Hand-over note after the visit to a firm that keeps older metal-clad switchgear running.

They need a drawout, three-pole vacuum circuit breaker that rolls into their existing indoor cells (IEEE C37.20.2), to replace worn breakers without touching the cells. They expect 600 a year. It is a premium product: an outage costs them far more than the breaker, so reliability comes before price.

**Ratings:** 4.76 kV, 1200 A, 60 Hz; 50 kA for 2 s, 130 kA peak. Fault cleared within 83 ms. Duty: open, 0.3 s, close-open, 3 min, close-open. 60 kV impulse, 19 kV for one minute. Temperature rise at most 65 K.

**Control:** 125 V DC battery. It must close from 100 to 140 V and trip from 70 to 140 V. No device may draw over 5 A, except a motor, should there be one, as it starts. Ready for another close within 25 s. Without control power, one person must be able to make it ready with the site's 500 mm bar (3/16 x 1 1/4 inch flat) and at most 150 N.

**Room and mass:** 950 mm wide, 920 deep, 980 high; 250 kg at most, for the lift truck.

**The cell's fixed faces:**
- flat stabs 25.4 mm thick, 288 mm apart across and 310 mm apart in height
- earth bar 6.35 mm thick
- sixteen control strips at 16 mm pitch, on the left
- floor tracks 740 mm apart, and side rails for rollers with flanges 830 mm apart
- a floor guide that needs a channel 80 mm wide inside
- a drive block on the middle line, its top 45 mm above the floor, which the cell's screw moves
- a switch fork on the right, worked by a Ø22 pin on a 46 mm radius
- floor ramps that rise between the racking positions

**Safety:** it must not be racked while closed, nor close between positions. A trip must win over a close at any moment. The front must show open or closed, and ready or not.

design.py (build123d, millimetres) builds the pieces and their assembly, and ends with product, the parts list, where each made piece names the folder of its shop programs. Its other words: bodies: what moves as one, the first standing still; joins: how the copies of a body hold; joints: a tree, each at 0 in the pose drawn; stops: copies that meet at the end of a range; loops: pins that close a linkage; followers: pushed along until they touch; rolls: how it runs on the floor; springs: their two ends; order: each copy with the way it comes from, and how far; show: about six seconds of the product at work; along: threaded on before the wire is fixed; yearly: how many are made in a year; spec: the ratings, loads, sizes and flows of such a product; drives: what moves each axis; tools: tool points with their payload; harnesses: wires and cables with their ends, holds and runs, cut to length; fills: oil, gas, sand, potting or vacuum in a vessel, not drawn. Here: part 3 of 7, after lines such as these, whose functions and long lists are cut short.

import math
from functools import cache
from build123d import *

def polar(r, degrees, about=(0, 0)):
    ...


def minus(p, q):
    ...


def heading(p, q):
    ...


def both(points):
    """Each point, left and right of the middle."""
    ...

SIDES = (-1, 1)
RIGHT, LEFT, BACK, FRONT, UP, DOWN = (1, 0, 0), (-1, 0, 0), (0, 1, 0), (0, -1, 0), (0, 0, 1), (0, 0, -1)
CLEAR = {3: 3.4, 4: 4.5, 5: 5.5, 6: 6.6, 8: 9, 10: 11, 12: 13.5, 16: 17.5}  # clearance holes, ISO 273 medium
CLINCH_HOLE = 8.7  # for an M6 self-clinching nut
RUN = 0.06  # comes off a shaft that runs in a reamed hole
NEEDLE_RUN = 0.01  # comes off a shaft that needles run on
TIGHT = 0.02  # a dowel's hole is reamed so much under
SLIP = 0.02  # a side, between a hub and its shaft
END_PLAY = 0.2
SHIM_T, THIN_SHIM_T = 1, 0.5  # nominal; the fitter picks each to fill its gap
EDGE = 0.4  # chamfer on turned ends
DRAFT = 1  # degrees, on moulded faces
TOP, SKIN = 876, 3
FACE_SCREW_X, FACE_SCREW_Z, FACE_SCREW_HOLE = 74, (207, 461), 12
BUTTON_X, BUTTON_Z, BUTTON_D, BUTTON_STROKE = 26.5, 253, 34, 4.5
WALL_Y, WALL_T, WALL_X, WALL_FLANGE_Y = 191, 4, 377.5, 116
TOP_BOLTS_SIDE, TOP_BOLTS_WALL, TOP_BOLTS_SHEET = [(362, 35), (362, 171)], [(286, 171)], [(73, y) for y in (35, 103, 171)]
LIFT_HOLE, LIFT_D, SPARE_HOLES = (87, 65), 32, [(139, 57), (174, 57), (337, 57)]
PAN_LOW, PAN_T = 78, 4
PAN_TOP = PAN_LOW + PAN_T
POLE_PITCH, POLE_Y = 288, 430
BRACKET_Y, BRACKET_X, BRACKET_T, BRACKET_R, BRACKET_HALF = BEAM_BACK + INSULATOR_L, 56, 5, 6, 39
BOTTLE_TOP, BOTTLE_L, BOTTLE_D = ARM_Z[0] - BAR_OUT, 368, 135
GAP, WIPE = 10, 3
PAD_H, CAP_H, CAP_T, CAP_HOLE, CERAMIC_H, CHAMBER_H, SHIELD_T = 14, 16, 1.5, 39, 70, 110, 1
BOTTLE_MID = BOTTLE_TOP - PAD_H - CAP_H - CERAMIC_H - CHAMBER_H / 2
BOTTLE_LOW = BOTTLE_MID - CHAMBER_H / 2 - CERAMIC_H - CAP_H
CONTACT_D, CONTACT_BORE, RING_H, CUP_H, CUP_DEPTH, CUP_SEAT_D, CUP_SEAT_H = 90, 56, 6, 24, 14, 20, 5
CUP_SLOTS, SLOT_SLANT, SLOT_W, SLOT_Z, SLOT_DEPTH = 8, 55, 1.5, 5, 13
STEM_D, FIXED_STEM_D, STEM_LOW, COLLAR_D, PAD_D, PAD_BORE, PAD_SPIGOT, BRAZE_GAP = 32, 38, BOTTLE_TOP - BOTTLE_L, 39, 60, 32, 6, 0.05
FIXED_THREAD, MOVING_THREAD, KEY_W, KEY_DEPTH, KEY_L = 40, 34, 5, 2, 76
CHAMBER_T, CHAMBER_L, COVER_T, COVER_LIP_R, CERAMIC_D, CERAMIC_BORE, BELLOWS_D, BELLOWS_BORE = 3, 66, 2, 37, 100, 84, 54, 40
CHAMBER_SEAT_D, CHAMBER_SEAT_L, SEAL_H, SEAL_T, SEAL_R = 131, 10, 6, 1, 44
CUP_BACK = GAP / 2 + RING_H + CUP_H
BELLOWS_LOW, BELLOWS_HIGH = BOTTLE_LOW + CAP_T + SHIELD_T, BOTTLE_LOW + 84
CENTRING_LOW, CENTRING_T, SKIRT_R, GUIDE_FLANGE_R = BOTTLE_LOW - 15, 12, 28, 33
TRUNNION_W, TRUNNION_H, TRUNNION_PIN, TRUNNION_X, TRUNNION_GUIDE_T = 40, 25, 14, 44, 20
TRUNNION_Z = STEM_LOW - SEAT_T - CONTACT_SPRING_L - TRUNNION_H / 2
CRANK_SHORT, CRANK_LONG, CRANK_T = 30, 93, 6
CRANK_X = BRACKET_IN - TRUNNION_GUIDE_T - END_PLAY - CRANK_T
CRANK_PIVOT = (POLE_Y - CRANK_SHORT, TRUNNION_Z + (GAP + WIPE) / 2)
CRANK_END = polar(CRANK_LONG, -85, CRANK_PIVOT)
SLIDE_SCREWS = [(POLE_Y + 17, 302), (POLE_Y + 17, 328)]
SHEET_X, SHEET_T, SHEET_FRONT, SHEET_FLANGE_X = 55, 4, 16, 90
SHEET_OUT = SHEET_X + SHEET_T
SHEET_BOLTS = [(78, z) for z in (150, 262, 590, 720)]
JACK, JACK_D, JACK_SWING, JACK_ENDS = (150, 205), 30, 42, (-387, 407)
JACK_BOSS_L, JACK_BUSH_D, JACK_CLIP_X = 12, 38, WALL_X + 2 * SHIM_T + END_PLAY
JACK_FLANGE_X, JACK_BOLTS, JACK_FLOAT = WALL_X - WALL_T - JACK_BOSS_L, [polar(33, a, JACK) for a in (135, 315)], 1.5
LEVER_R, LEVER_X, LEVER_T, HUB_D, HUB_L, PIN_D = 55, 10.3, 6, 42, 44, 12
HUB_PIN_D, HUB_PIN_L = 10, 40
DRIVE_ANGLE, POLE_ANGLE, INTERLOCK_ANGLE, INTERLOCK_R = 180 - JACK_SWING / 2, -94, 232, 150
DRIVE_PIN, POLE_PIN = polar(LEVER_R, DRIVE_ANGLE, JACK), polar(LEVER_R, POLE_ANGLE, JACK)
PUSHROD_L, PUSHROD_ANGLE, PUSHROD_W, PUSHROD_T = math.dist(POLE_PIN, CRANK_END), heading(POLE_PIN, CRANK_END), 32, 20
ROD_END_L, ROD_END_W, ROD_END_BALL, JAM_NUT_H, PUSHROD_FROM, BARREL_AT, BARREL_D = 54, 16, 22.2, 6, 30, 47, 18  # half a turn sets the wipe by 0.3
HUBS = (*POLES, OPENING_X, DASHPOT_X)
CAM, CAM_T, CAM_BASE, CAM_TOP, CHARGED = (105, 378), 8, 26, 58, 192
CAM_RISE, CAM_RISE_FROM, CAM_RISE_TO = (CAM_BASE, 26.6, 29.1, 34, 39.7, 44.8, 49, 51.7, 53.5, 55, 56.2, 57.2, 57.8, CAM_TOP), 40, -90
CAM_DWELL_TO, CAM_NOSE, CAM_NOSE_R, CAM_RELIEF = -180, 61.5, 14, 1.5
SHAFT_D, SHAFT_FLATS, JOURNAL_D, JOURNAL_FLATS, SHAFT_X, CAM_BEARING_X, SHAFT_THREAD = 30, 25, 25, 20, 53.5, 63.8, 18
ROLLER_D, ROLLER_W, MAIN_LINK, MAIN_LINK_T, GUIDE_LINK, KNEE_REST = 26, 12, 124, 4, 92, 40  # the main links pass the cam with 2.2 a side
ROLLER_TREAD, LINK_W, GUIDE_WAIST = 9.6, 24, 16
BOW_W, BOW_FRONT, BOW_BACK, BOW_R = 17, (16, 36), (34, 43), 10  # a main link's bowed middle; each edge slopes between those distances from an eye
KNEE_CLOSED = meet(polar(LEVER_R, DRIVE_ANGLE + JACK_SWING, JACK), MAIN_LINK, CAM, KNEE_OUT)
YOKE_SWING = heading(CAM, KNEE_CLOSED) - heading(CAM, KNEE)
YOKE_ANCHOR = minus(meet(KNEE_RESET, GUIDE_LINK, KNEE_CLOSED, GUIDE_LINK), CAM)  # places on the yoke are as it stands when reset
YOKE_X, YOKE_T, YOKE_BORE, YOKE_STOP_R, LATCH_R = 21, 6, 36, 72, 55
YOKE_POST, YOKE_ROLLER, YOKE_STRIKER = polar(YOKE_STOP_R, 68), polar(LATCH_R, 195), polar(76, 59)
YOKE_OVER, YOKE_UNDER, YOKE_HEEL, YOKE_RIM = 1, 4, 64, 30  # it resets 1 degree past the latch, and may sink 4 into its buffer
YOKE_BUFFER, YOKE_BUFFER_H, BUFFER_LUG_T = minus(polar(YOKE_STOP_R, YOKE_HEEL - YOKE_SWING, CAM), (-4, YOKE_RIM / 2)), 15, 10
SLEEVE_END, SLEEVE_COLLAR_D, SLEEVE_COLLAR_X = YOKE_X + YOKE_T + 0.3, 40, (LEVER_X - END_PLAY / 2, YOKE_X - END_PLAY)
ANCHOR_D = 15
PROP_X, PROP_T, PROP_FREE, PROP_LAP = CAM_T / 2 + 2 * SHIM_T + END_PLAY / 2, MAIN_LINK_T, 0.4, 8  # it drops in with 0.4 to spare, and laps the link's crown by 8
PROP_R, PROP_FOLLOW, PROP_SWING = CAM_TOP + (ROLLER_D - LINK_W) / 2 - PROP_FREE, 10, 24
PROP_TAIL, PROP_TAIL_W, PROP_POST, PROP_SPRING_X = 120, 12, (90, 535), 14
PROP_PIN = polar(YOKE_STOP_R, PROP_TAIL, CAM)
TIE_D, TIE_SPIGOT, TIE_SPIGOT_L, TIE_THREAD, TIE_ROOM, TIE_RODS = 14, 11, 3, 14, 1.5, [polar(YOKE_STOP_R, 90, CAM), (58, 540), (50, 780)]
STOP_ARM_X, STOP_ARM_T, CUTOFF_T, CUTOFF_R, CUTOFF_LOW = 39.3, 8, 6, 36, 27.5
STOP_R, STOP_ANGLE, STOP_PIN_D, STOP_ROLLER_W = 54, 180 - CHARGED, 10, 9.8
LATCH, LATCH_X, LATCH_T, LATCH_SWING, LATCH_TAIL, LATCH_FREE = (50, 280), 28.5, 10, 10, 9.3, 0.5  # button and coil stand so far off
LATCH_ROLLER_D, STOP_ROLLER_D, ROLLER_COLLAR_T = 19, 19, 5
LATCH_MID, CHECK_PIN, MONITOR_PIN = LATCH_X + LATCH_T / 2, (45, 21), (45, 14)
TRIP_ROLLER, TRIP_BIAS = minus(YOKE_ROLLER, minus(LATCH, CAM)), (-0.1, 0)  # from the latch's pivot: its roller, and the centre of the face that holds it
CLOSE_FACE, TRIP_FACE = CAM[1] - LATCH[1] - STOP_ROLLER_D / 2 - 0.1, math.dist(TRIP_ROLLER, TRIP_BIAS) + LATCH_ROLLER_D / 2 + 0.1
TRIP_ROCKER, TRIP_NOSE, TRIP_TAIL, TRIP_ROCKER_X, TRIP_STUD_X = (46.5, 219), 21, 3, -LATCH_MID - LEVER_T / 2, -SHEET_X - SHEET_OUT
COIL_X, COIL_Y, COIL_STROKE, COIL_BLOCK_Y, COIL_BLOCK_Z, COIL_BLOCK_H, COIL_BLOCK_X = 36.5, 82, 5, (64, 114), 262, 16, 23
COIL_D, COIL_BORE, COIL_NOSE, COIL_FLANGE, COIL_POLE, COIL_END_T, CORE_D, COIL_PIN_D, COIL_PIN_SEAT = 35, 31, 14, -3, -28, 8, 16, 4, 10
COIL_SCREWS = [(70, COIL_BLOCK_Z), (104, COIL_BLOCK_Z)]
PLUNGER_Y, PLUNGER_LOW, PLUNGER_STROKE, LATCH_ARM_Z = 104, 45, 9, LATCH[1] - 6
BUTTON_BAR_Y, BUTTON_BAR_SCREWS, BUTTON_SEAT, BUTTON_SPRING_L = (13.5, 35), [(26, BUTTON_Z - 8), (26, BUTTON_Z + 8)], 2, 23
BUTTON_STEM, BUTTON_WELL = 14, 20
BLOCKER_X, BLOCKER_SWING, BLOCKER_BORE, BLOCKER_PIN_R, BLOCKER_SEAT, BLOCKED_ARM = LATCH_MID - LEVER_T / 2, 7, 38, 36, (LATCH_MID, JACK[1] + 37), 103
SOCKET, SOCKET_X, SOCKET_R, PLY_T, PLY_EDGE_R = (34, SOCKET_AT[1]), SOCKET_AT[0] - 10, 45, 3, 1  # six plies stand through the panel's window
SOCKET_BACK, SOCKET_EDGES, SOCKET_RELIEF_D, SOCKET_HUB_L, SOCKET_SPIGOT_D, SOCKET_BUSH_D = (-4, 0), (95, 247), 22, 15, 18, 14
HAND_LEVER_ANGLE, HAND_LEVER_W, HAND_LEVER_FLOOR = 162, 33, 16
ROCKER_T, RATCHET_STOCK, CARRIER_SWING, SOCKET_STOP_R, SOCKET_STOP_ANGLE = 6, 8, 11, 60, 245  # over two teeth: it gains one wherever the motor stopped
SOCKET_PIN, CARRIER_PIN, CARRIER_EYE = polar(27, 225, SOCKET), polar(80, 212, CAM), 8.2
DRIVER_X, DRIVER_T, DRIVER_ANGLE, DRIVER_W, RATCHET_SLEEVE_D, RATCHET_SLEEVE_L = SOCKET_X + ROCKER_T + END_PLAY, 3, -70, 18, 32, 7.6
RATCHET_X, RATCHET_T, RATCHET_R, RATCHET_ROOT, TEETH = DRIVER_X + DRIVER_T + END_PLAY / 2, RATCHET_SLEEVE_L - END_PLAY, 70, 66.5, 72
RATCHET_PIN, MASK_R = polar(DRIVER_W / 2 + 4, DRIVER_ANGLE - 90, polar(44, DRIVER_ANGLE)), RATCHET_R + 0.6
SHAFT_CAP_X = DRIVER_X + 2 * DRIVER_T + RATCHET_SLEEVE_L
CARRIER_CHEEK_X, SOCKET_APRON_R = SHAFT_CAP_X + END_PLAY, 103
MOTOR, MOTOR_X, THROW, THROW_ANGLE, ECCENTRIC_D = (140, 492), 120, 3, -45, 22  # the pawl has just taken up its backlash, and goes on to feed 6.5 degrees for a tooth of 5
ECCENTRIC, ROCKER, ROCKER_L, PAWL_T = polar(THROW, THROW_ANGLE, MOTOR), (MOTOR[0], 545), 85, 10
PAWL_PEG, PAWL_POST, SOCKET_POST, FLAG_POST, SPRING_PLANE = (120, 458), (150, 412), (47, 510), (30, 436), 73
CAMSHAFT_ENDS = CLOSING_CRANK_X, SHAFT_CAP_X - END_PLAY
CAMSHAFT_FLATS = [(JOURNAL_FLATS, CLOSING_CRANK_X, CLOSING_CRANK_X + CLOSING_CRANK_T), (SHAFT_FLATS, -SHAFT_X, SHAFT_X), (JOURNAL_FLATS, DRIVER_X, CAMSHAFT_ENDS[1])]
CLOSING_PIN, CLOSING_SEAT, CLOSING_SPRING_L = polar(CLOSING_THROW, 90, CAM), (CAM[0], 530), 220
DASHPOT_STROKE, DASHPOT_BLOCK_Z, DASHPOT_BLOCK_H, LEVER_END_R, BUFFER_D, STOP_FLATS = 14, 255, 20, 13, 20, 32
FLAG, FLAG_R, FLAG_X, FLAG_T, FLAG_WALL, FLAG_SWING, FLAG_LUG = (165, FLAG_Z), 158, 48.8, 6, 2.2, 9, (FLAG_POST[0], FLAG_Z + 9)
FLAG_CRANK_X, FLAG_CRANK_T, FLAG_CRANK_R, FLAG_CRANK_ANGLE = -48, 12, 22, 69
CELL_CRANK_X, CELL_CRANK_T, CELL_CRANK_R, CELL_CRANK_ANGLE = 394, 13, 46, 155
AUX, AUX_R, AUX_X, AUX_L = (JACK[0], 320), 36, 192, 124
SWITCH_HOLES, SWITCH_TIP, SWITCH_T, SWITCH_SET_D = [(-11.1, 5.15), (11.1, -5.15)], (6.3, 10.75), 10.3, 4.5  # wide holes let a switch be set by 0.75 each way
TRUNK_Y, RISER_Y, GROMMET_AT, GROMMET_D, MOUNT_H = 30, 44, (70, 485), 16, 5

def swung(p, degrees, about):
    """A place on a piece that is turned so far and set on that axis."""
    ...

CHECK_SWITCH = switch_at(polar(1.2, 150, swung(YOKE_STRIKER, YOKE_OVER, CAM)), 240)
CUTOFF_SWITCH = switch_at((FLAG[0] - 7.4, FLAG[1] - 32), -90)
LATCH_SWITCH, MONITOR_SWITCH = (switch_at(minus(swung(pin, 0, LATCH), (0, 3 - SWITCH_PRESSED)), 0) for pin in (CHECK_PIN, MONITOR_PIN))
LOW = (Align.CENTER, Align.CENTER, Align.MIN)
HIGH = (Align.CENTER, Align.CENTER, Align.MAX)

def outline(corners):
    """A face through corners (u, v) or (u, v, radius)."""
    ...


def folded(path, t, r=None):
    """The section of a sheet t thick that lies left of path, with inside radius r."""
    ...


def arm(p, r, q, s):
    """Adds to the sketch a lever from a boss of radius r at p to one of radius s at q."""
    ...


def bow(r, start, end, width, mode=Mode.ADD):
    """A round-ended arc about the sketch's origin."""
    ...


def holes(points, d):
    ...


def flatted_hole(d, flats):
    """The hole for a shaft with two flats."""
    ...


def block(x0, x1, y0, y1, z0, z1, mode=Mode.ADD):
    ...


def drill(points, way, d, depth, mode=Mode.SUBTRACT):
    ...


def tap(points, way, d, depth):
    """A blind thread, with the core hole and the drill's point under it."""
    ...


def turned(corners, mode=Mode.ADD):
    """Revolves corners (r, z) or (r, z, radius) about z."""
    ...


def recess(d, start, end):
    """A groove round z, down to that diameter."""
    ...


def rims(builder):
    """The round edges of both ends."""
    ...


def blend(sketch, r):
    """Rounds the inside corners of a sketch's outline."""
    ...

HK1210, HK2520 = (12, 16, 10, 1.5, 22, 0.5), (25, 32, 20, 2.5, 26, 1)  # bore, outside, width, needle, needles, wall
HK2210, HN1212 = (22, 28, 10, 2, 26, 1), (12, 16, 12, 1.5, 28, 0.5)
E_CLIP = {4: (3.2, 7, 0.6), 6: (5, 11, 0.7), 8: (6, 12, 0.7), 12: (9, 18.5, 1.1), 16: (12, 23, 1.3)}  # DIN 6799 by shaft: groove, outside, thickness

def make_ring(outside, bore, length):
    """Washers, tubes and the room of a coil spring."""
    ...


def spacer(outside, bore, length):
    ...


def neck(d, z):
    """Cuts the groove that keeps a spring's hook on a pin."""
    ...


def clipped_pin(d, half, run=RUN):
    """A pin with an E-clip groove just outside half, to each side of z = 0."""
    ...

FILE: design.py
def pinned_block(half, w, h, pin, end, bore):
    """A length of flat bar with a pin turned on each end."""
    with BuildPart() as bar:
        Box(2 * half, w, h)
        drill([(-end, 0, 0)], RIGHT, pin - RUN, 2 * end, Mode.ADD)
        chamfer([e for e in bar.edges() if abs(e.center().X) > end - 0.1], EDGE)
        Hole(bore / 2)
    return bar.part


@cache
def make_trunnion_guide():
    """Keeps side load off the bellows; the origin is the bell crank's pivot"""
    with BuildPart() as guide:
        with BuildSketch():
            add(outline([(-14, -22, 3), (56, -22, 3), (56, 22, 3), (-14, 22, 3)]))
            holes([(0, 0)], PIN_D + 0.2)
            holes([minus(p, CRANK_PIVOT) for p in SLIDE_SCREWS], 6)
            with Locations((CRANK_SHORT, 0)):
                SlotCenterToCenter(GAP + WIPE + 4, TRUNNION_PIN + 0.1, rotation=90, mode=Mode.SUBTRACT)  # with room to set the stroke
        extrude(amount=TRUNNION_GUIDE_T)
    return guide.part


@cache
def make_bell_crank():
    end, way = minus(CRANK_END, CRANK_PIVOT), heading(CRANK_PIVOT, (POLE_Y, TRUNNION_Z))
    with BuildPart() as crank:
        with BuildSketch() as plan:
            arm((0, 0), 16, end, 12)
            arm((0, 0), 16, polar(CRANK_SHORT + 1, way), 15)
            blend(plan, 6)
            holes([(0, 0), end], PIN_D)
            with Locations(polar(CRANK_SHORT + 0.4, way)):
                SlotCenterToCenter(2, TRUNNION_PIN, rotation=way, mode=Mode.SUBTRACT)
        extrude(amount=CRANK_T)
    return crank.part


def make_crank_pivot():
    return clipped_pin(PIN_D, BRACKET_X)


def make_crank_pin():
    return clipped_pin(PIN_D, CRANK_X + CRANK_T)


def make_crank_spacer():
    return spacer(18, PIN_D + 0.2, CRANK_X - PUSHROD_T / 2 - END_PLAY)


@cache
def link(length, width, t, bore, far_bore):
    with BuildPart() as bar:
        with BuildSketch():
            arm((0, 0), width / 2, (length, 0), width / 2)
            holes([(0, 0)], bore)
            holes([(length, 0)], far_bore)
        extrude(amount=t)
    return bar.part


@cache
def make_pushrod():
    """The origin is the eye of its rod end, which screws into a barrel nut"""
    half = PUSHROD_W / 2
    with BuildPart() as rod:
        with BuildSketch():
            add(outline([(PUSHROD_FROM, -half, 2), (PUSHROD_L + half, -half, half), (PUSHROD_L + half, half, half), (PUSHROD_FROM, half, 2)]))
            holes([(BARREL_AT, 0)], BARREL_D + 0.1)
            holes([(PUSHROD_L, 0)], PIN_D)
        extrude(amount=PUSHROD_T)
        drill([(PUSHROD_FROM, 0, PUSHROD_T / 2)], RIGHT, 12.2, ROD_END_L + 6 - PUSHROD_FROM)
    return rod.part


@cache
def make_barrel_nut():
    with BuildPart() as nut:
        Cylinder(BARREL_D / 2, PUSHROD_T)
        chamfer(rims(nut), 2 * EDGE)
        drill([(0, -BARREL_D, 0)], BACK, 12, 2 * BARREL_D)
    return nut.part


# ---------------------------------------------------------------- vacuum interrupter
@cache
def make_ceramic():
    with BuildPart() as tube:
        Cylinder(CERAMIC_D / 2, CERAMIC_H, align=LOW)
        Hole(CERAMIC_BORE / 2)
        chamfer(tube.edges().filter_by(GeomType.CIRCLE), 0.8)
    return tube.part


@cache
def make_arc_chamber():
    """The covers' skirts are brazed on the shoulders in its ends."""
    with BuildPart() as chamber:
        add(spacer(BOTTLE_D, BOTTLE_D - 2 * CHAMBER_T, CHAMBER_L))
        for z, way in ((0, UP), (CHAMBER_L, DOWN)):
            drill([(0, 0, z)], way, CHAMBER_SEAT_D, CHAMBER_SEAT_L)
    return chamber.part


@cache
def make_seal_ring():
    """Shrinks as the ceramic does, and centres it; z = 0 is the ceramic's end. Its thin wall stands edge-on on the copper cover, and gives as that cools."""
    rim = CERAMIC_D / 2 + 0.1 + SEAL_T
    with BuildPart() as ring:
        revolve(Plane.XZ * folded([(rim, -3), (rim, SEAL_T), (SEAL_R, SEAL_T), (SEAL_R, SEAL_H)], SEAL_T), Axis.Z)
    return ring.part


@cache
def make_chamber_cover():
    """Its lip screens the ceramic from metal vapour."""
    r, skirt = CHAMBER_SEAT_D / 2 - 2 * BRAZE_GAP, (CHAMBER_L - CHAMBER_H) / 2 + SEAL_H - CHAMBER_SEAT_L
    with BuildPart() as cover:
        revolve(Plane.XZ * folded([(r, skirt), (r, -12), (53, 0), (COVER_LIP_R + COVER_T, 0), (COVER_LIP_R + COVER_T, 14)], COVER_T, 2 * COVER_T), Axis.Z)
    return cover.part


@cache
def make_end_cap():
    with BuildPart() as cap:
        revolve(Plane.XZ * folded([(50, CAP_T), (41, CAP_T), (41, CAP_H), (CAP_HOLE / 2, CAP_H)], CAP_T, 2 * CAP_T), Axis.Z)
    return cap.part


def shield(hole, r, height):
    with BuildPart() as cup:
        revolve(Plane.XZ * folded([(r, -height), (r, 0), (hole / 2, 0)], SHIELD_T, 3 * SHIELD_T), Axis.Z)
    return cup.part


@cache
def make_end_shield():
    return shield(CAP_HOLE, 37, 26)


@cache
def make_bellows_shield():
    return shield(STEM_D + 2 * BRAZE_GAP, 31, 36)


def make_bellows():
    """The room that its convolutions take."""
    return make_ring(BELLOWS_D, BELLOWS_BORE, BELLOWS_HIGH - BELLOWS_LOW)


@cache
def make_moving_cup():
    """The slanted slots turn the current, so that its field spins the arc; the rim is z = 0."""
    inner, outer, seat = CONTACT_BORE / 2, CONTACT_D / 2, CUP_H - CUP_SEAT_H
    with BuildPart() as cup:
        turned([(inner, 0), (outer, 0), (outer, CUP_H, 5), (CUP_SEAT_D / 2, CUP_H), (CUP_SEAT_D / 2, seat), (0, seat), (0, CUP_DEPTH), (inner, CUP_DEPTH)])
        with PolarLocations(outer - 14, CUP_SLOTS), Locations(Location((0, 0, SLOT_Z), (SLOT_SLANT, 0, 0))):
            Box(30, SLOT_W, 2 * SLOT_DEPTH, mode=Mode.SUBTRACT)
    return cup.part


@cache
def make_fixed_cup():
    with BuildPart() as cup:
        add(make_moving_cup().mirror(Plane.XZ))
    return cup.part


@cache
def make_contact_ring():
    with BuildPart() as ring:
        turned([(CONTACT_BORE / 2, 0, 2), (CONTACT_D / 2, 0, 3), (CONTACT_D / 2, RING_H), (CONTACT_BORE / 2, RING_H)])
    return ring.part


@cache
def make_fixed_stem():
    """z = 0 is the terminal's face."""
    low, r, neck_r, spigot = BOTTLE_MID + CUP_BACK - BOTTLE_TOP, FIXED_STEM_D / 2, PAD_BORE / 2 - BRAZE_GAP, CUP_SEAT_D / 2 - BRAZE_GAP
    with BuildPart() as stem:
        turned([(0, 0), (neck_r, 0), (neck_r, -PAD_H - PAD_SPIGOT), (r, -PAD_H - PAD_SPIGOT), (r, low), (spigot, low), (spigot, low - CUP_SEAT_H + 0.1), (0, low - CUP_SEAT_H + 0.1)])
        chamfer(rims(stem), EDGE)
        tap([(0, 0, 0)], DOWN, 16, FIXED_THREAD)
    return stem.part


@cache
def make_terminal_pad():
    """Brazed round the fixed stem; it shuts the upper end cap and bears on the bar."""
    with BuildPart() as pad:
        Cylinder(PAD_D / 2, PAD_H, align=HIGH)
        Cylinder(CAP_HOLE / 2 - BRAZE_GAP, PAD_H + PAD_SPIGOT, align=HIGH)
        Hole(PAD_BORE / 2)
        chamfer(rims(pad), EDGE)
    return pad.part


@cache
def make_moving_stem():
    collar, top, spigot = BELLOWS_HIGH + SHIELD_T - STEM_LOW, BOTTLE_MID - CUP_BACK - STEM_LOW, CUP_SEAT_D / 2 - BRAZE_GAP
    with BuildPart() as stem:
        turned([(0, 0), (STEM_D / 2, 0), (STEM_D / 2, collar), (COLLAR_D / 2, collar), (COLLAR_D / 2, top), (spigot, top), (spigot, top + CUP_SEAT_H - 0.1), (0, top + CUP_SEAT_H - 0.1)])
        chamfer(rims(stem), EDGE)
        tap([(0, 0, 0)], UP, 12, MOVING_THREAD)
        with BuildSketch(Plane.XZ.offset(STEM_D / 2)):
            SlotCenterToCenter(2 * KEY_L, KEY_W, rotation=90)  # the guide's rib runs here: the bellows is never twisted
        extrude(amount=-KEY_DEPTH, mode=Mode.SUBTRACT)
    return stem.part


@cache
def make_stem_guide():
    """z = 0 lies on the lower end cap; the skirt sits in the centring plate, which keeps the flange up."""
    bore, spigot, skirt, low, wall, lean = STEM_D / 2 + 0.1, CAP_HOLE / 2 - 0.05, SKIRT_R - 0.15, CENTRING_LOW - BOTTLE_LOW, 2.8, 0.2
    with BuildPart() as guide:
        turned([(bore, 0), (bore + lean, low), (bore + wall - lean, low), (bore + wall, -wall, 1), (skirt - wall, -wall, 1), (skirt - wall + lean, low),
                (skirt - lean, low, 0.5), (skirt, -wall, 0.5), (GUIDE_FLANGE_R - 0.1, -wall), (GUIDE_FLANGE_R, 0), (spigot, 0), (spigot - lean, 20, 0.5), (bore + lean, 20)])
        with BuildSketch(Plane.YX):
            with Locations((-STEM_D / 2, 0)):
                Rectangle(2 * KEY_DEPTH - 0.4, KEY_W - 0.2)
        extrude(amount=-low - 1, taper=DRAFT)
    return guide.part


# ---------------------------------------------------------------- operator
def switch_screws(switch):
    return [swung(p, switch[1], switch[0]) for p in SWITCH_HOLES]

@cache
def mechanism_sheet():
    top, back = TOP - SKIN, WALL_Y - 2 * SHEET_T
    with BuildPart() as sheet:
        block(SHEET_X, SHEET_OUT, SHEET_FRONT + 3, back - 3, PAN_TOP, top - 15)
        extrude(Plane.XY.offset(128) * folded([(SHEET_FLANGE_X, WALL_Y), (SHEET_X, WALL_Y), (SHEET_X, back - 3)], SHEET_T), 620)
        extrude(Plane.XZ.offset(-back - 3) * folded([(SHEET_FLANGE_X, top), (SHEET_X, top), (SHEET_X, top - 15)], SHEET_T), back - SHEET_FRONT)
        for z in FACE_SCREW_Z:
            extrude(Plane.XY.offset(z) * folded([(SHEET_X, SHEET_FRONT + 3), (SHEET_X, 2 * SKIN), (FACE_SCREW_X + 10, 2 * SKIN)], SHEET_T), 11, both=True)
        extrude(Plane.YZ.offset(SHEET_X) * outline([(0, PAN_TOP), (52, PAN_TOP), (52, PAN_TOP + 40, 12), (0, PAN_TOP + 40)]), SHEET_T, mode=Mode.SUBTRACT)  # for the harness
        drill([(FACE_SCREW_X, 2 * SKIN, z) for z in FACE_SCREW_Z], BACK, 5, SHEET_T)
        drill([(x, WALL_Y, z) for x, z in SHEET_BOLTS], FRONT, CLEAR[8], SHEET_T)
        drill([(*p, top) for p in TOP_BOLTS_SHEET], DOWN, CLINCH_HOLE, SHEET_T)
        drill([(*LIFT_HOLE, top)], DOWN, LIFT_D + 2, SHEET_T)
        for points, d in (([JACK], 46.2), ([CAM], 40.2), (TIE_RODS, TIE_SPIGOT), ([LATCH], 10), ([FLAG], 6), (COIL_SCREWS + BUTTON_BAR_SCREWS, CLEAR[6]),
                          ([POLE_PIN], 16), ([(LIFT_HOLE[1], top - 45)], LIFT_D), ([(95, 665)], 120)):  # ways for the pushrod's pin, a sling hook and a hand
            drill([(SHEET_X, *p) for p in points], RIGHT, d, SHEET_T)
    return sheet.part


def make_right_sheet():
    with BuildPart() as sheet:
        add(mechanism_sheet())
        for points, d in (([MOTOR], 18), ([ROCKER, SOCKET, polar(SOCKET_STOP_R, SOCKET_STOP_ANGLE, CAM)], 10),
                          ([PAWL_POST, SOCKET_POST, FLAG_POST, PROP_POST], 5), (switch_screws(CUTOFF_SWITCH) + switch_screws(MONITOR_SWITCH), SWITCH_SET_D),
                          ([swung(MONITOR_PIN, LATCH_SWING / 2, LATCH)], 18)):
            drill([(SHEET_X, *p) for p in points], RIGHT, d, SHEET_T)
    return sheet.part


def make_left_sheet():
    with BuildPart() as sheet:
        add(mechanism_sheet().mirror(Plane.YZ))
        for points, d in (([CLOSING_SEAT], PIN_D), ([GROMMET_AT], GROMMET_D), (switch_screws(CHECK_SWITCH) + switch_screws(LATCH_SWITCH), SWITCH_SET_D),
                          ([TRIP_ROCKER], 10), ([swung(CHECK_PIN, LATCH_SWING / 2, LATCH)], 18)):
            drill([(-SHEET_X, *p) for p in points], LEFT, d, SHEET_T)
    return sheet.part


def boss(bore, spigot, inside, outside, shoulder=4):
    """A bearing boss whose shoulder, z = 0, is welded to a sheet."""
    with BuildPart() as housing:
        Cylinder(spigot / 2 + shoulder, outside, align=LOW)
        Cylinder(spigot / 2, inside, align=HIGH)
        Hole(bore / 2)
        chamfer(rims(housing), EDGE)
    return housing.part


@cache
def make_jack_boss():
    return boss(JACK_BUSH_D, 46, SHEET_T, JACK_BOSS_L)


@cache
def make_jack_flange():
    """Carries an outer bush. It floats on its bolts, which are drawn up once the jackshaft has lined it up with the operator's two bushes."""
    ears = [minus(p, JACK) for p in JACK_BOLTS]
    with BuildPart() as flange:
        with BuildSketch():
            for ear in ears:
                arm((0, 0), 29, ear, 12)
            holes([(0, 0)], JACK_BUSH_D)
            holes(ears, 8 + 2 * JACK_FLOAT)
        extrude(amount=JACK_BOSS_L)
    return flange.part


@cache
def make_cam_boss():
    return boss(HK2520[1], 40, SHEET_OUT - SHAFT_X - END_PLAY / 2, 15)


@cache
def tapped_rod(half, spigot=0):
    with BuildPart() as rod:
        Cylinder(TIE_D / 2, 2 * half)
        Cylinder(TIE_SPIGOT / 2 - SLIP, 2 * (half + spigot))
        chamfer(rims(rod), EDGE)
        neck(TIE_D, 0)
        for s in SIDES:
            tap([(0, 0, s * (half + spigot))], (0, 0, -s), 8, TIE_THREAD + spigot)
    return rod.part


def make_tie_rod():
    """Its spigots sit in reamed holes, and keep the two sheets' bearings in line."""
    return tapped_rod(SHEET_X, TIE_SPIGOT_L)


def make_yoke_post():
    return tapped_rod(YOKE_X)


def make_jackshaft():
    with BuildPart() as shaft:
        drill([(0, 0, JACK_ENDS[0])], UP, JACK_D - RUN, JACK_ENDS[1] - JACK_ENDS[0], Mode.ADD)
        chamfer(shaft.edges().filter_by(GeomType.CIRCLE), 1)
        for s in SIDES:
            recess(28.6, s * JACK_CLIP_X, s * (JACK_CLIP_X + 1.6))
        drill([(-JACK_D / 2, 0, x) for x in HUBS], RIGHT, HUB_PIN_D, JACK_D)  # the hub pins are driven from the open front
        drill([(*polar(-JACK_D / 2, FLAG_CRANK_ANGLE), FLAG_CRANK_X + FLAG_CRANK_T / 2)], (*polar(1, FLAG_CRANK_ANGLE), 0), 4.1, 5)  # times the flag crank
        drill([(*polar(-JACK_D / 2, CELL_CRANK_ANGLE - 90), CELL_CRANK_X + CELL_CRANK_T / 2)], (*polar(1, CELL_CRANK_ANGLE - 90), 0), 6, JACK_D)
    return shaft.part


@cache
def make_lever_hub():
    with BuildPart() as hub:
        Cylinder(HUB_D / 2, HUB_L)
        Cylinder(HUB_D / 2 + 1.5, 2 * LEVER_X)
        Hole(JACK_D / 2)
        chamfer(rims(hub), EDGE)
        drill([(-HUB_D, 0, 0)], RIGHT, HUB_PIN_D, 2 * HUB_D)
    return hub.part


def lever_plate(arms, bores):
    with BuildPart() as plate:
        with BuildSketch() as plan:
            for end, r in arms:
                arm((0, 0), HUB_D / 2 + 6, end, r)
            if len(arms) > 1:
                blend(plan, 8)
            holes([(0, 0)], HUB_D + 0.2)
            for at, d in bores:
                holes([at], d)
        extrude(amount=LEVER_T)
    return plate.part


@cache
def make_lever_plate():
    return lever_plate([((LEVER_R, 0), LEVER_END_R)], [((LEVER_R, 0), PIN_D)])


@cache
def make_drive_plate():
    ends = [polar(LEVER_R, a) for a in (DRIVE_ANGLE, POLE_ANGLE)]
    return lever_plate([(p, LEVER_END_R) for p in ends], [(p, PIN_D) for p in ends] + [(polar(BLOCKER_PIN_R, DRIVE_ANGLE), 6 - TIGHT)])


def make_interlock_plate():
    """Its long arm drops under the truck and bars racking while the breaker is closed."""
    end = polar(LEVER_R, DRIVE_ANGLE)
    return lever_plate([(end, LEVER_END_R), (polar(INTERLOCK_R, INTERLOCK_ANGLE), 8)], [(end, PIN_D), (polar(AUX_R, DRIVE_ANGLE), 6)])


def make_link_pin():
    return clipped_pin(PIN_D, LEVER_X + LEVER_T)


def make_knee_pin():
    """The cam roller's needles run on it, under 6.7 kN."""
    return clipped_pin(PIN_D, LEVER_X + LEVER_T, NEEDLE_RUN)


def make_anchor_pin():
    """The guide links turn on it; bolts draw the yoke plates onto its shoulders, so that the latch on the left one holds both."""
    end = YOKE_X + YOKE_T - 0.5
    with BuildPart() as pin:
        Cylinder((PIN_D - SLIP) / 2, 2 * end)
        chamfer(rims(pin), EDGE)
        Cylinder((ANCHOR_D - RUN) / 2, 2 * YOKE_X)
        for s in SIDES:
            tap([(0, 0, s * end)], (0, 0, -s), 8, TIE_THREAD)
    return pin.part


def make_main_link():
    """Bowed round the latch shaft: the knee swings out when the yoke reaches its buffer before the jackshaft is open."""
    r = LINK_W / 2
    half = [(BOW_BACK[1], -BOW_W, BOW_R), (BOW_BACK[0], -r, BOW_R), (0, -r), (0, r), (BOW_FRONT[0], r, BOW_R), (BOW_FRONT[1], 0, BOW_R)]
    with BuildPart() as bar:
        with BuildSketch():
            add(outline(half + [(MAIN_LINK - p[0], *p[1:]) for p in half[::-1]]))
            with Locations((0, 0), (MAIN_LINK, 0)):
                Circle(r)
            holes([(0, 0)], PIN_D)
            holes([(MAIN_LINK, 0)], PIN_D + RUN - NEEDLE_RUN)
        extrude(amount=MAIN_LINK_T)
    return bar.part


def make_guide_link():
    """Its waist clears the yoke's sleeve when the knee is reset."""
    with BuildPart() as bar:
        with BuildSketch() as plan:
            with Locations((0, 0), (GUIDE_LINK, 0)):
                Circle(LINK_W / 2)
            Rectangle(GUIDE_LINK, GUIDE_WAIST, align=(Align.MIN, Align.CENTER))
            blend(plan, 10)
            holes([(0, 0)], ANCHOR_D)
            holes([(GUIDE_LINK, 0)], PIN_D)
        extrude(amount=LEVER_T)
    return bar.part


def make_anchor_spacer():
    """Two keep the guide links, and so the knee, in line with the cam."""
    return spacer(22, ANCHOR_D + 0.2, YOKE_X - LEVER_X - LEVER_T - END_PLAY)


def make_aux_link():
    return link(AUX[1] - JACK[1], 15, LEVER_T, 8, 8)


def make_cam_roller():
    """Its hubs space the main links; its tread runs between the closed props."""
    with BuildPart() as roller:
        add(spacer(ROLLER_D - 4, HN1212[1], ROLLER_W))
        with Locations((0, 0, (ROLLER_W - ROLLER_TREAD) / 2)):
            add(make_ring(ROLLER_D, HN1212[1], ROLLER_TREAD))
    return roller.part


def make_link_spacer():
    return spacer(18, PIN_D + 0.2, ROLLER_W)


def make_buffer_roller():
    return spacer(BUFFER_D, PIN_D, 2 * LEVER_X - END_PLAY)


def make_cell_crank():
    """On the jackshaft's end; its pin works the cell's mechanism-operated switch."""
    with BuildPart() as crank:
        with BuildSketch():
            add(outline([(-24, -22.5, 1), (CELL_CRANK_R + 16, -22.5, 1), (CELL_CRANK_R + 16, 22.5, 1), (-24, 22.5, 1)]))
            holes([(0, 0)], JACK_D)
            holes([(CELL_CRANK_R, 0)], 16)
        extrude(amount=CELL_CRANK_T)
        drill([(0, -25, CELL_CRANK_T / 2)], BACK, 6, 50)
        drill([(CELL_CRANK_R, 0, CELL_CRANK_T / 2)], RIGHT, 6, 16)
    return crank.part


def make_cell_pin():
    with BuildPart() as pin:
        turned([(0, -CELL_CRANK_T), (7.98, -CELL_CRANK_T), (7.98, 0), (11, 0), (11, 26.5), (9.5, 28), (0, 28)])
        chamfer(rims(pin)[0], EDGE)
    return pin.part


def make_camshaft():
    start, end = CAMSHAFT_ENDS
    with BuildPart() as shaft:
        drill([(0, 0, start)], UP, JOURNAL_D - NEEDLE_RUN, end - start, Mode.ADD)
        chamfer(rims(shaft), 2 * EDGE)
        Cylinder(SHAFT_D / 2, 2 * SHAFT_X)
        for s in SIDES:
            recess(JOURNAL_D - 0.6, s * SHAFT_X, s * (SHAFT_X + 1.5))  # for the grinding wheel
            for flats, z0, z1 in CAMSHAFT_FLATS:
                block(-SHAFT_D, SHAFT_D, s * flats / 2, s * SHAFT_D, z0, z1, Mode.SUBTRACT)
        tap([(0, 0, end)], DOWN, 8, SHAFT_THREAD)
    return shaft.part


@cache
def make_closing_cam():
    """All through the rise it pushes the knee 5 degrees or more ahead of the main link's line, so the toggle folds unless the trip latch holds it.
    After the dwell it sets the knee down on the closed prop; behind its nose is the pocket in which the linkage resets."""
    step = (CAM_RISE_TO - CAM_RISE_FROM) / (len(CAM_RISE) - 1)
    rise = [polar(r, CAM_RISE_FROM + k * step) for k, r in enumerate(CAM_RISE)]
    dwell, nose, foot = polar(CAM_TOP, CAM_DWELL_TO), polar(CAM_TOP - CAM_RELIEF, CAM_NOSE), polar(CAM_BASE, CAM_NOSE)
    with BuildPart() as cam:
        with BuildSketch() as plan:
            with BuildLine():
                Spline(*rise, tangents=[polar(1, CAM_RISE_FROM - 90), polar(1, CAM_RISE_TO - 90)], tangent_scalars=(1, 1))
                ThreePointArc(rise[-1], polar(CAM_TOP, (CAM_RISE_TO + CAM_DWELL_TO) / 2), dwell)
                TangentArc(dwell, nose, tangent=polar(1, CAM_DWELL_TO - 90))
                Line(nose, foot)
                ThreePointArc(foot, polar(CAM_BASE, (CAM_NOSE + CAM_RISE_FROM) / 2), rise[0])
            make_face()
            blend(plan, 7)
            fillet(plan.vertices().sort_by_distance(nose)[0], CAM_NOSE_R)
            flatted_hole(SHAFT_D, SHAFT_FLATS)
        extrude(amount=CAM_T)
    return cam.part


@cache
def make_closed_prop():
    """Swings on the camshaft and drops in over a main link as the breaker closes, so that the contacts stay pressed wherever the cam stands.
    On a trip it goes along with the knee until its tail meets the tie rod; the link pushes it aside as it resets."""
    seat = Rot(0, 0, heading(CAM, KNEE_CLOSED) - PROP_FOLLOW)
    lip, toe = LINK_W / 2 * math.tan(math.radians(22.5)), 90 + 2 * math.degrees(math.asin((TIE_D + PROP_TAIL_W) / (4 * YOKE_STOP_R)))
    with BuildPart() as prop:
        with BuildSketch() as plan:
            Circle(PROP_R)
            add(seat * outline([(0, -PROP_LAP), (PROP_R + 1, -PROP_LAP), (PROP_R + 1, 0), (0, 0)]), mode=Mode.INTERSECT)
            fillet(plan.vertices().sort_by_distance((seat * Pos(PROP_R, -PROP_LAP)).position)[0], 2)
            add(seat * outline([(0, 0), (PROP_R, 0), (PROP_R, lip, 3), (PROP_R + 5, lip + 5, 1), (PROP_R + 5, lip + 8, 1), (0, lip + 8)]))
            Circle(YOKE_BORE / 2 + 6)
            arm((0, 0), 9, minus(PROP_PIN, CAM), PROP_TAIL_W / 2 + 1)
            bow(YOKE_STOP_R, toe, PROP_TAIL, PROP_TAIL_W)
            blend(plan, 3)
            holes([(0, 0)], YOKE_BORE)
            holes([minus(PROP_PIN, CAM)], 5)
        extrude(amount=PROP_T)
    return prop.part


@cache
def make_yoke_sleeve():
    """A closed prop turns on its inner end, a yoke plate on its outer one."""
    start, end = SLEEVE_COLLAR_X
    with BuildPart() as sleeve:
        Cylinder((YOKE_BORE - RUN) / 2, SLEEVE_END - CAM_T / 2, align=LOW)
        drill([(0, 0, start - CAM_T / 2)], UP, SLEEVE_COLLAR_D, end - start, Mode.ADD)
        Hole(SHAFT_D / 2 + SLIP)
        chamfer(rims(sleeve), EDGE)
    return sleeve.part


def make_long_spacer():
    return spacer(40, SHAFT_D + 0.1, SHAFT_X - SLEEVE_END - SHIM_T)


def make_short_spacer():
    return spacer(40, SHAFT_D + 0.1, STOP_ARM_X - SLEEVE_END)


@cache
def make_yoke_plate():
    """Anchors the guide links. When the trip latch lets it swing, the toggle collapses wherever the cam stands."""
    end = 90 + YOKE_SWING + YOKE_UNDER
    with BuildPart() as plate:
        with BuildSketch() as plan:
            arm(polar(12, -115), 12, YOKE_ANCHOR, 12)  # passes under the buffer's lug
            arm((0, 0), 26, YOKE_ROLLER, 10)
            add(outline([(0, 0), *[polar(YOKE_STOP_R, a) for a in (62, 90, end)]]))
            bow(YOKE_STOP_R, YOKE_HEEL, end, YOKE_RIM)
            blend(plan, 4)
            bow(YOKE_STOP_R, 90 - YOKE_OVER + math.degrees((TIE_ROOM - 0.05) / YOKE_STOP_R), end, TIE_D + 2 * TIE_ROOM, Mode.SUBTRACT)
            for at, d in (((0, 0), YOKE_BORE), (YOKE_ANCHOR, PIN_D), (YOKE_ROLLER, 8), (YOKE_POST, 8.2), (YOKE_STRIKER, 6 - TIGHT)):
                holes([at], d)
        extrude(amount=YOKE_T)
    return plate.part


def make_roller_collar():
    return spacer(18, 8.2, ROLLER_COLLAR_T)


def make_buffer_lug():
    """Welded to the wall; the origin is the buffer's seat."""
    with BuildPart() as lug:
        block(-15, 15, -10, WALL_Y - YOKE_BUFFER[0], -BUFFER_LUG_T, 0)
        drill([(0, 0, 0)], DOWN, 6, BUFFER_LUG_T)
    return lug.part


def make_stop_arm():
    """Its roller lands on the close latch just past dead centre."""
    waist, end = polar(STOP_R - 16, STOP_ANGLE), polar(STOP_R, STOP_ANGLE)
    with BuildPart() as lever:
        with BuildSketch() as plan:
            arm((0, 0), 24, waist, 8)
            arm((0, 0), 9, end, 9)
            blend(plan, 10)
            flatted_hole(SHAFT_D, SHAFT_FLATS)
            holes([end], STOP_PIN_D)
        extrude(amount=STOP_ARM_T)
        drill([(*polar(-10, STOP_ANGLE + 90, end), STOP_ARM_T / 2)], (*polar(1, STOP_ANGLE + 90), 0), 3, 20)
    return lever.part


def make_stop_pin():
    """The stop roller's needles run on it; z = 0 is the face of the arm, in which it is cross-pinned."""
    r, head = (STOP_PIN_D - NEEDLE_RUN) / 2, -STOP_ROLLER_W - END_PLAY
    with BuildPart() as pin:
        turned([(0, head - 1.5), (8, head - 1.5), (8, head), (r, head), (r, STOP_ARM_T), (0, STOP_ARM_T)])
        chamfer(rims(pin), EDGE)
        drill([(0, -STOP_PIN_D, STOP_ARM_T / 2)], BACK, 3, 2 * STOP_PIN_D)
    return pin.part


def make_cutoff_cam():
    """The spring flag drops into its notch, and cuts the motor off, 3 degrees before the close latch."""
    finger = 270 - CHARGED
    with BuildPart() as cam:
        with BuildSketch():
            Circle(CUTOFF_R)
            add(outline([polar(CUTOFF_R + 6, finger + 18), (*polar(CUTOFF_LOW, finger + 14), 2), (*polar(CUTOFF_LOW, finger - 8), 10),
                         polar(CUTOFF_R + 2, finger - 38), polar(60, finger - 8)]), mode=Mode.SUBTRACT)
            flatted_hole(SHAFT_D, SHAFT_FLATS)
        extrude(amount=CUTOFF_T)
    return cam.part


def latch(*limbs):
    """A latch with those limbs; the coil and the interlock plunger lift its arm."""
    heel = COIL_BLOCK_Z + COIL_BLOCK_H / 2 - LATCH[1]
    under = LATCH_ARM_Z - LATCH[1]
    with BuildPart() as lever:
        with BuildSketch() as plan:
            Circle(12.5)
            add(limbs)
            add(outline([(0, under), (39, under, 1), (41, heel), (45, heel), (47, under, 1), (60, under, 1), (60, 0, 2), (0, 6)]))
            blend(plan, 2)
            holes([(0, 0)], HK1210[1])
        extrude(amount=LATCH_T)
    return lever.part


def switch_lug(pin):
    """A latch's limb for the pin that works its switch."""
    with BuildSketch() as lug:
        arm((pin[0] - 12, 0), 5, pin, 7)
        holes([pin], 6)
    return lug.face()


def make_close_latch():
    """Its long arm ends under the blocker's hook; while it is lifted, the hook waits on its curved end, and the monitor switch keeps the motor off."""
    end = [polar(BLOCKED_ARM, -k * (LATCH_SWING + 2) / 2) for k in range(3)]
    with BuildSketch() as reach:
        with BuildLine():
            ThreePointArc(*end)
            Polyline(end[2], minus(end[2], (6, 0)), (BLOCKED_ARM - 16, LATCH_ARM_Z - LATCH[1]), (0, LATCH_ARM_Z - LATCH[1]), (0, 8), (BLOCKED_ARM - 10, 0), end[0])
        make_face()
    low = BUTTON_Z - LATCH[1]
    with BuildSketch() as tail:  # the button pushes it
        add(outline([(-3, 0), (-3, low), (0, low - 6), (LATCH_TAIL, low - 6, 2), (LATCH_TAIL, 0)]))
        with Locations((0, low)):
            Circle(6)
    return latch(outline([(-9, 0), (9, 0), (3.5, CLOSE_FACE, 0.5), (-5, CLOSE_FACE, 1)]), reach.face(), tail.face(), switch_lug(MONITOR_PIN))


def make_close_blocker():
    """Hooks over the close latch while the breaker is closed, so that the spring cannot be let go a second time; a pin in the drive lever lifts it off on opening."""
    throat, hook = LATCH[0] + BLOCKED_ARM + 0.05 - JACK[0], LATCH[1] + 2 * LATCH_FREE - JACK[1]
    head = [(throat, 0), (throat, hook), (throat - 6, hook, 0.5), (throat - 6, hook + 7, 2), (throat + 11, hook + 10, 5)]
    seat, v = WALL_Y - BUTTON_SPRING_L - JACK[0], BLOCKER_SEAT[1] - JACK[1]
    tongue = [(seat, v + 12), (seat, v + 6.5), (seat + 7, v + 6, 2), (seat + 7, v - 6, 2), (seat, v - 6.5), (seat, 0)]
    with BuildPart() as lever:
        with BuildSketch() as plan:
            Circle(26)
            add(Rot(0, 0, DRIVE_ANGLE) * outline([(0, -3.05), (BLOCKER_PIN_R + 4, -3.05, 1), (BLOCKER_PIN_R + 4, -10, 3), (0, -22)]))
            blend(plan, 2)
            add(outline([(*swung(p[:2], -BLOCKER_SWING, (0, 0)), *p[2:]) for p in head] + tongue))
            holes([(0, 0)], BLOCKER_BORE)
        extrude(amount=LEVER_T)
    return lever.part


def make_blocker_hub():
    """Runs on the jackshaft between the drive lever and the right sheet; z is the product's x."""
    with BuildPart() as hub:
        for start, d in ((HUB_L / 2 + END_PLAY, BLOCKER_BORE + 3 * TIGHT), (BLOCKER_X + LEVER_T, HUB_D)):
            drill([(0, 0, start)], UP, d, SHEET_X - END_PLAY - start, Mode.ADD)
        drill([(0, 0, 0)], UP, JACK_D, SHEET_X)
        chamfer(rims(hub), EDGE)
    return hub.part


def make_trip_latch():
    """Its hook holds 2.5 kN on an arc about a point just ahead of the pivot. The shank lies behind the load and the throat ahead of it, so their bending cancels.
    With its spring and the roller's drag it takes 1.8 N m at most: 55 N at the coil, 35 N at the button."""
    throat, middle, edge = (polar(TRIP_FACE, a, TRIP_BIAS) for a in (95.5, 90, 87))  # the edge laps the roller by 2.5
    back = [((edge[0], TRIP_FACE + 4), 1), ((-9, TRIP_FACE + 18), 5), ((-26, TRIP_FACE + 15), 6), ((-20, 60), 12), ((11, 57), 6), ((11, 32), 20)]
    floor = [((21, 29), 20), ((21, 70), 10), ((throat[0], 73), 6), (throat, 3.5)]
    with BuildSketch() as hook:
        with BuildLine():
            ThreePointArc(throat, middle, edge)
            Polyline(edge, *[p for p, _ in back], (-7, 0), (7, 0), *[p for p, _ in floor])
        make_face()
        for corner, r in [(edge, 0.5), *back, *floor]:
            fillet(hook.vertices().sort_by_distance(corner)[0], r)
    low = TRIP_ROCKER[1] + TRIP_NOSE - LATCH[1] - 4
    return latch(hook.face(), switch_lug(CHECK_PIN), outline([(TRIP_TAIL, 0), (TRIP_TAIL, low, 1), (LATCH_TAIL - 2, low, 1), (LATCH_TAIL, BUTTON_Z - LATCH[1]), (LATCH_TAIL, 0)]))


def make_trip_rocker():
    """The trip button pushes its head, and its nose the latch's tail: the button acts as on an arm of 65."""
    head = BUTTON_Z - TRIP_ROCKER[1]
    with BuildPart() as rocker:
        with BuildSketch() as plan:
            arm((0, 0), 10, (-14, 0), 8)  # its weight keeps the nose off the latch
            arm((3.5, 0), 5, (0.5, head - 1), 2.2)
            with Locations((0, head), (LATCH[0] + TRIP_TAIL - TRIP_ROCKER[0] - 3.3, TRIP_NOSE)):
                Circle(3)
            blend(plan, 2)
            holes([(0, 0)], PIN_D)
        extrude(amount=ROCKER_T)
    return rocker.part


def make_latch_shaft():
    """The latches run on its ends, against its shoulders."""
    shoulder = LATCH_X - END_PLAY
    with BuildPart() as shaft:
        for d, half in ((14, shoulder), (PIN_D - NEEDLE_RUN, SHEET_X), (10 - RUN, SHEET_OUT)):
            Cylinder(d / 2, 2 * half)
            if half > shoulder:
                chamfer(rims(shaft), EDGE)
        for s in SIDES:
            recess(PIN_D - 0.6, s * shoulder, s * (shoulder + 1))  # for the grinding wheel
    return shaft.part


def make_latch_spacer():
    return spacer(18, PIN_D + 0.2, SHEET_X - LATCH_X - LATCH_T - END_PLAY)


@cache
def make_coil_block():
    """The right one; turned over, it is the left one. z = 0 is its middle plane."""
    half = COIL_BLOCK_H / 2
    with BuildPart() as holder:
        block(COIL_BLOCK_X, SHEET_X, *COIL_BLOCK_Y, -half, half)
        drill([(COIL_X, COIL_Y, -half)], UP, COIL_NOSE, COIL_BLOCK_H)
        drill([(LATCH_MID, PLUNGER_Y, -half)], UP, 8.2, COIL_BLOCK_H)
        drill([(LATCH_MID, COIL_BLOCK_Y[0], 0)], BACK, 8, 6)
        tap([(SHEET_X, y, 0) for y, _ in COIL_SCREWS], LEFT, 6, 12)
    return holder.part


@cache
def make_interlock_plunger():
    """The cell's ramps lift it: the left one holds the breaker trip-free, the right one lets the spring go on withdrawal."""
    groove, _, t = E_CLIP[8]
    with BuildPart() as rod:
        tip = LATCH_ARM_Z - PLUNGER_LOW - 2 * LATCH_FREE
        turned([(0, 0), (4, 0, 3.5), (4, tip, 3.5), (0, tip)])
        for z in plunger_clips():
            recess(groove, z - PLUNGER_LOW, z - PLUNGER_LOW + t + 0.05)
    return rod.part


def plunger_clips():
    return PAN_TOP, PAN_LOW - PLUNGER_STROKE - E_CLIP[8][2]


def make_button_bar():
    front, back = BUTTON_BAR_Y
    with BuildPart() as bar:
        block(-SHEET_X, SHEET_X, front, back, -15, 15)
        drill(both([(BUTTON_X, front, 0)]), BACK, BUTTON_STEM, back - front)
        drill(both([(BUTTON_X, front, 0)]), BACK, BUTTON_WELL, BUTTON_SEAT + BUTTON_SPRING_L - front)
        for s in SIDES:
            tap([(s * SHEET_X, y, z - BUTTON_Z) for y, z in BUTTON_BAR_SCREWS], (-s, 0, 0), 6, 12)
    return bar.part


@cache
def make_button():
    """A cap with a hollow stem that points to -z; z = 0 is the panel's face."""
    r, stem, end, wall = BUTTON_D / 2, BUTTON_STEM / 2, 6 + LATCH_FREE - LATCH[0], 2.2
    with BuildPart() as button:
        turned([(0, 1), (r - 0.15, 1, 1), (r, -2 * SKIN), (r + 2.4, -2 * SKIN), (r + 2.5, -3 * SKIN), (r - wall, -3 * SKIN), (r - wall - 0.15, -BUTTON_SEAT, 1),
                (stem, -BUTTON_SEAT, 0.5), (stem - 0.4, end), (stem - wall + 0.2, end), (stem - wall - 0.2, -BUTTON_SEAT, 1), (0, -BUTTON_SEAT)])
    return button.part


def make_ratchet():
    """Runs free on the camshaft, and pushes the drivers round by its pin. So the pawls cannot catch a spring that was let go: it swings out and settles, discharged."""
    corners = []
    for k in range(TEETH):
        a = k * 360 / TEETH
        corners += [(*polar(RATCHET_ROOT, a), 0.5), polar(RATCHET_R, a), polar(RATCHET_R, a + 0.4)]
    with BuildPart() as wheel:
        with BuildSketch():
            add(outline(corners))
            holes([(0, 0)], RATCHET_SLEEVE_D)
            holes([RATCHET_PIN], 8)
        extrude(amount=RATCHET_T)
    return wheel.part


def make_ratchet_sleeve():
    return spacer(RATCHET_SLEEVE_D - RUN, JOURNAL_D + 2 * SLIP, RATCHET_SLEEVE_L)


def driver(lead, trail):
    """An arm on the camshaft's flats. Once the spring is charged, its mask, between those angles, keeps one pawl off the teeth."""
    rim = RATCHET_ROOT - 7.5
    with BuildSketch() as mask:
        Circle(MASK_R)
        add(outline([polar(rim, trail), polar(2 * rim, trail), polar(2 * rim, lead), polar(rim, lead)]), mode=Mode.INTERSECT)
    with BuildPart() as plate:
        with BuildSketch() as plan:
            Circle(24)
            arm((0, 0), DRIVER_W / 2, polar(rim - 4, DRIVER_ANGLE), DRIVER_W / 2)
            bow(rim, min(trail, DRIVER_ANGLE - 4), max(lead, DRIVER_ANGLE + 4), 12)
            add(mask.sketch)
            blend(plan, 1)
            flatted_hole(JOURNAL_D, JOURNAL_FLATS)
        extrude(amount=DRIVER_T)
    return plate.part


def make_inner_driver():
    """Masks the holding pawl: the hand lever's last stroke ends at 191 degrees."""
    return driver(-30, -42)


def make_outer_driver():
    """Masks the motor's pawl."""
    return driver(-94.5, -104)


def pawl_clips():
    return SOCKET_X - END_PLAY - E_CLIP[8][2], CARRIER_CHEEK_X + ROCKER_T + END_PLAY


def make_pawl_pin():
    """The holding pawl turns on it, and the socket's spring hooks on its neck; z is the product's x."""
    groove, _, t = E_CLIP[8]
    start = SPRING_PLANE - 3
    with BuildPart() as pin:
        drill([(0, 0, start)], UP, 8 - RUN, pawl_clips()[1] + 3 - start, Mode.ADD)
        chamfer(rims(pin), EDGE)
        neck(8, SPRING_PLANE)
        for z in pawl_clips():
            recess(groove, z, z + t + 0.05)
    return pin.part


def make_pawl_spacer():
    return spacer(14, 8.2, SHAFT_CAP_X - DRIVER_X - PAWL_T - END_PLAY)

def make_shaft_cap():
    """Clamps the drivers on the ratchet's sleeve, and carries the pawl carrier's cheek."""
    with BuildPart() as cap:
        turned([(4.1, 0), (12.47, 0), (12.47, ROCKER_T + 0.4), (16, ROCKER_T + 0.4), (16, 10), (4.1, 10)])
        chamfer(rims(cap), EDGE)
    return cap.part


def socket_ply(hub=False, slotted=False):
    """A sector about the socket's pivot, so that its rim fills the window all through the stroke. Both its edges are rounded."""
    with BuildPart() as ply:
        with BuildSketch() as plan:
            Circle(SOCKET_R)
            add(outline([SOCKET_BACK, *[polar(3 * SOCKET_R, a, SOCKET_BACK) for a in (SOCKET_EDGES[0], 180, SOCKET_EDGES[1])]]), mode=Mode.INTERSECT)
            if hub:
                Circle(SOCKET_SPIGOT_D / 2 + 4)
                blend(plan, 4)
            else:
                holes([(0, 0)], SOCKET_RELIEF_D)  # clears the stud's clip
            if slotted:
                with PolarLocations(HAND_LEVER_FLOOR + SOCKET_R / 2, 1, HAND_LEVER_ANGLE):
                    RectangleRounded(SOCKET_R, HAND_LEVER_W, 4, mode=Mode.SUBTRACT)
            fillet([v for v in plan.vertices() if round(math.hypot(v.X, v.Y), 3) in (SOCKET_R, SOCKET_RELIEF_D / 2)], 1.5)
        extrude(amount=PLY_T)
        fillet(ply.faces().filter_by(Axis.Z).edges(), PLY_EDGE_R)
        drill([(*minus(SOCKET_PIN, SOCKET), 0)], UP, 6, PLY_T)  # lines the pack up for welding, and is then tapped for the link's screw
        if hub:
            Hole(SOCKET_SPIGOT_D / 2 + 0.1)
    return ply.part


def make_socket_plate():
    """The first ply; it carries the hub."""
    return socket_ply(hub=True)


@cache
def make_socket_cover():
    """With the socket plate, three of these make the ribs to either side of the lever's slot."""
    return socket_ply()


@cache
def make_socket_filler():
    """The two middle plies; their slot takes a charging lever of 3/16 x 1 1/4 inch flat bar."""
    return socket_ply(slotted=True)
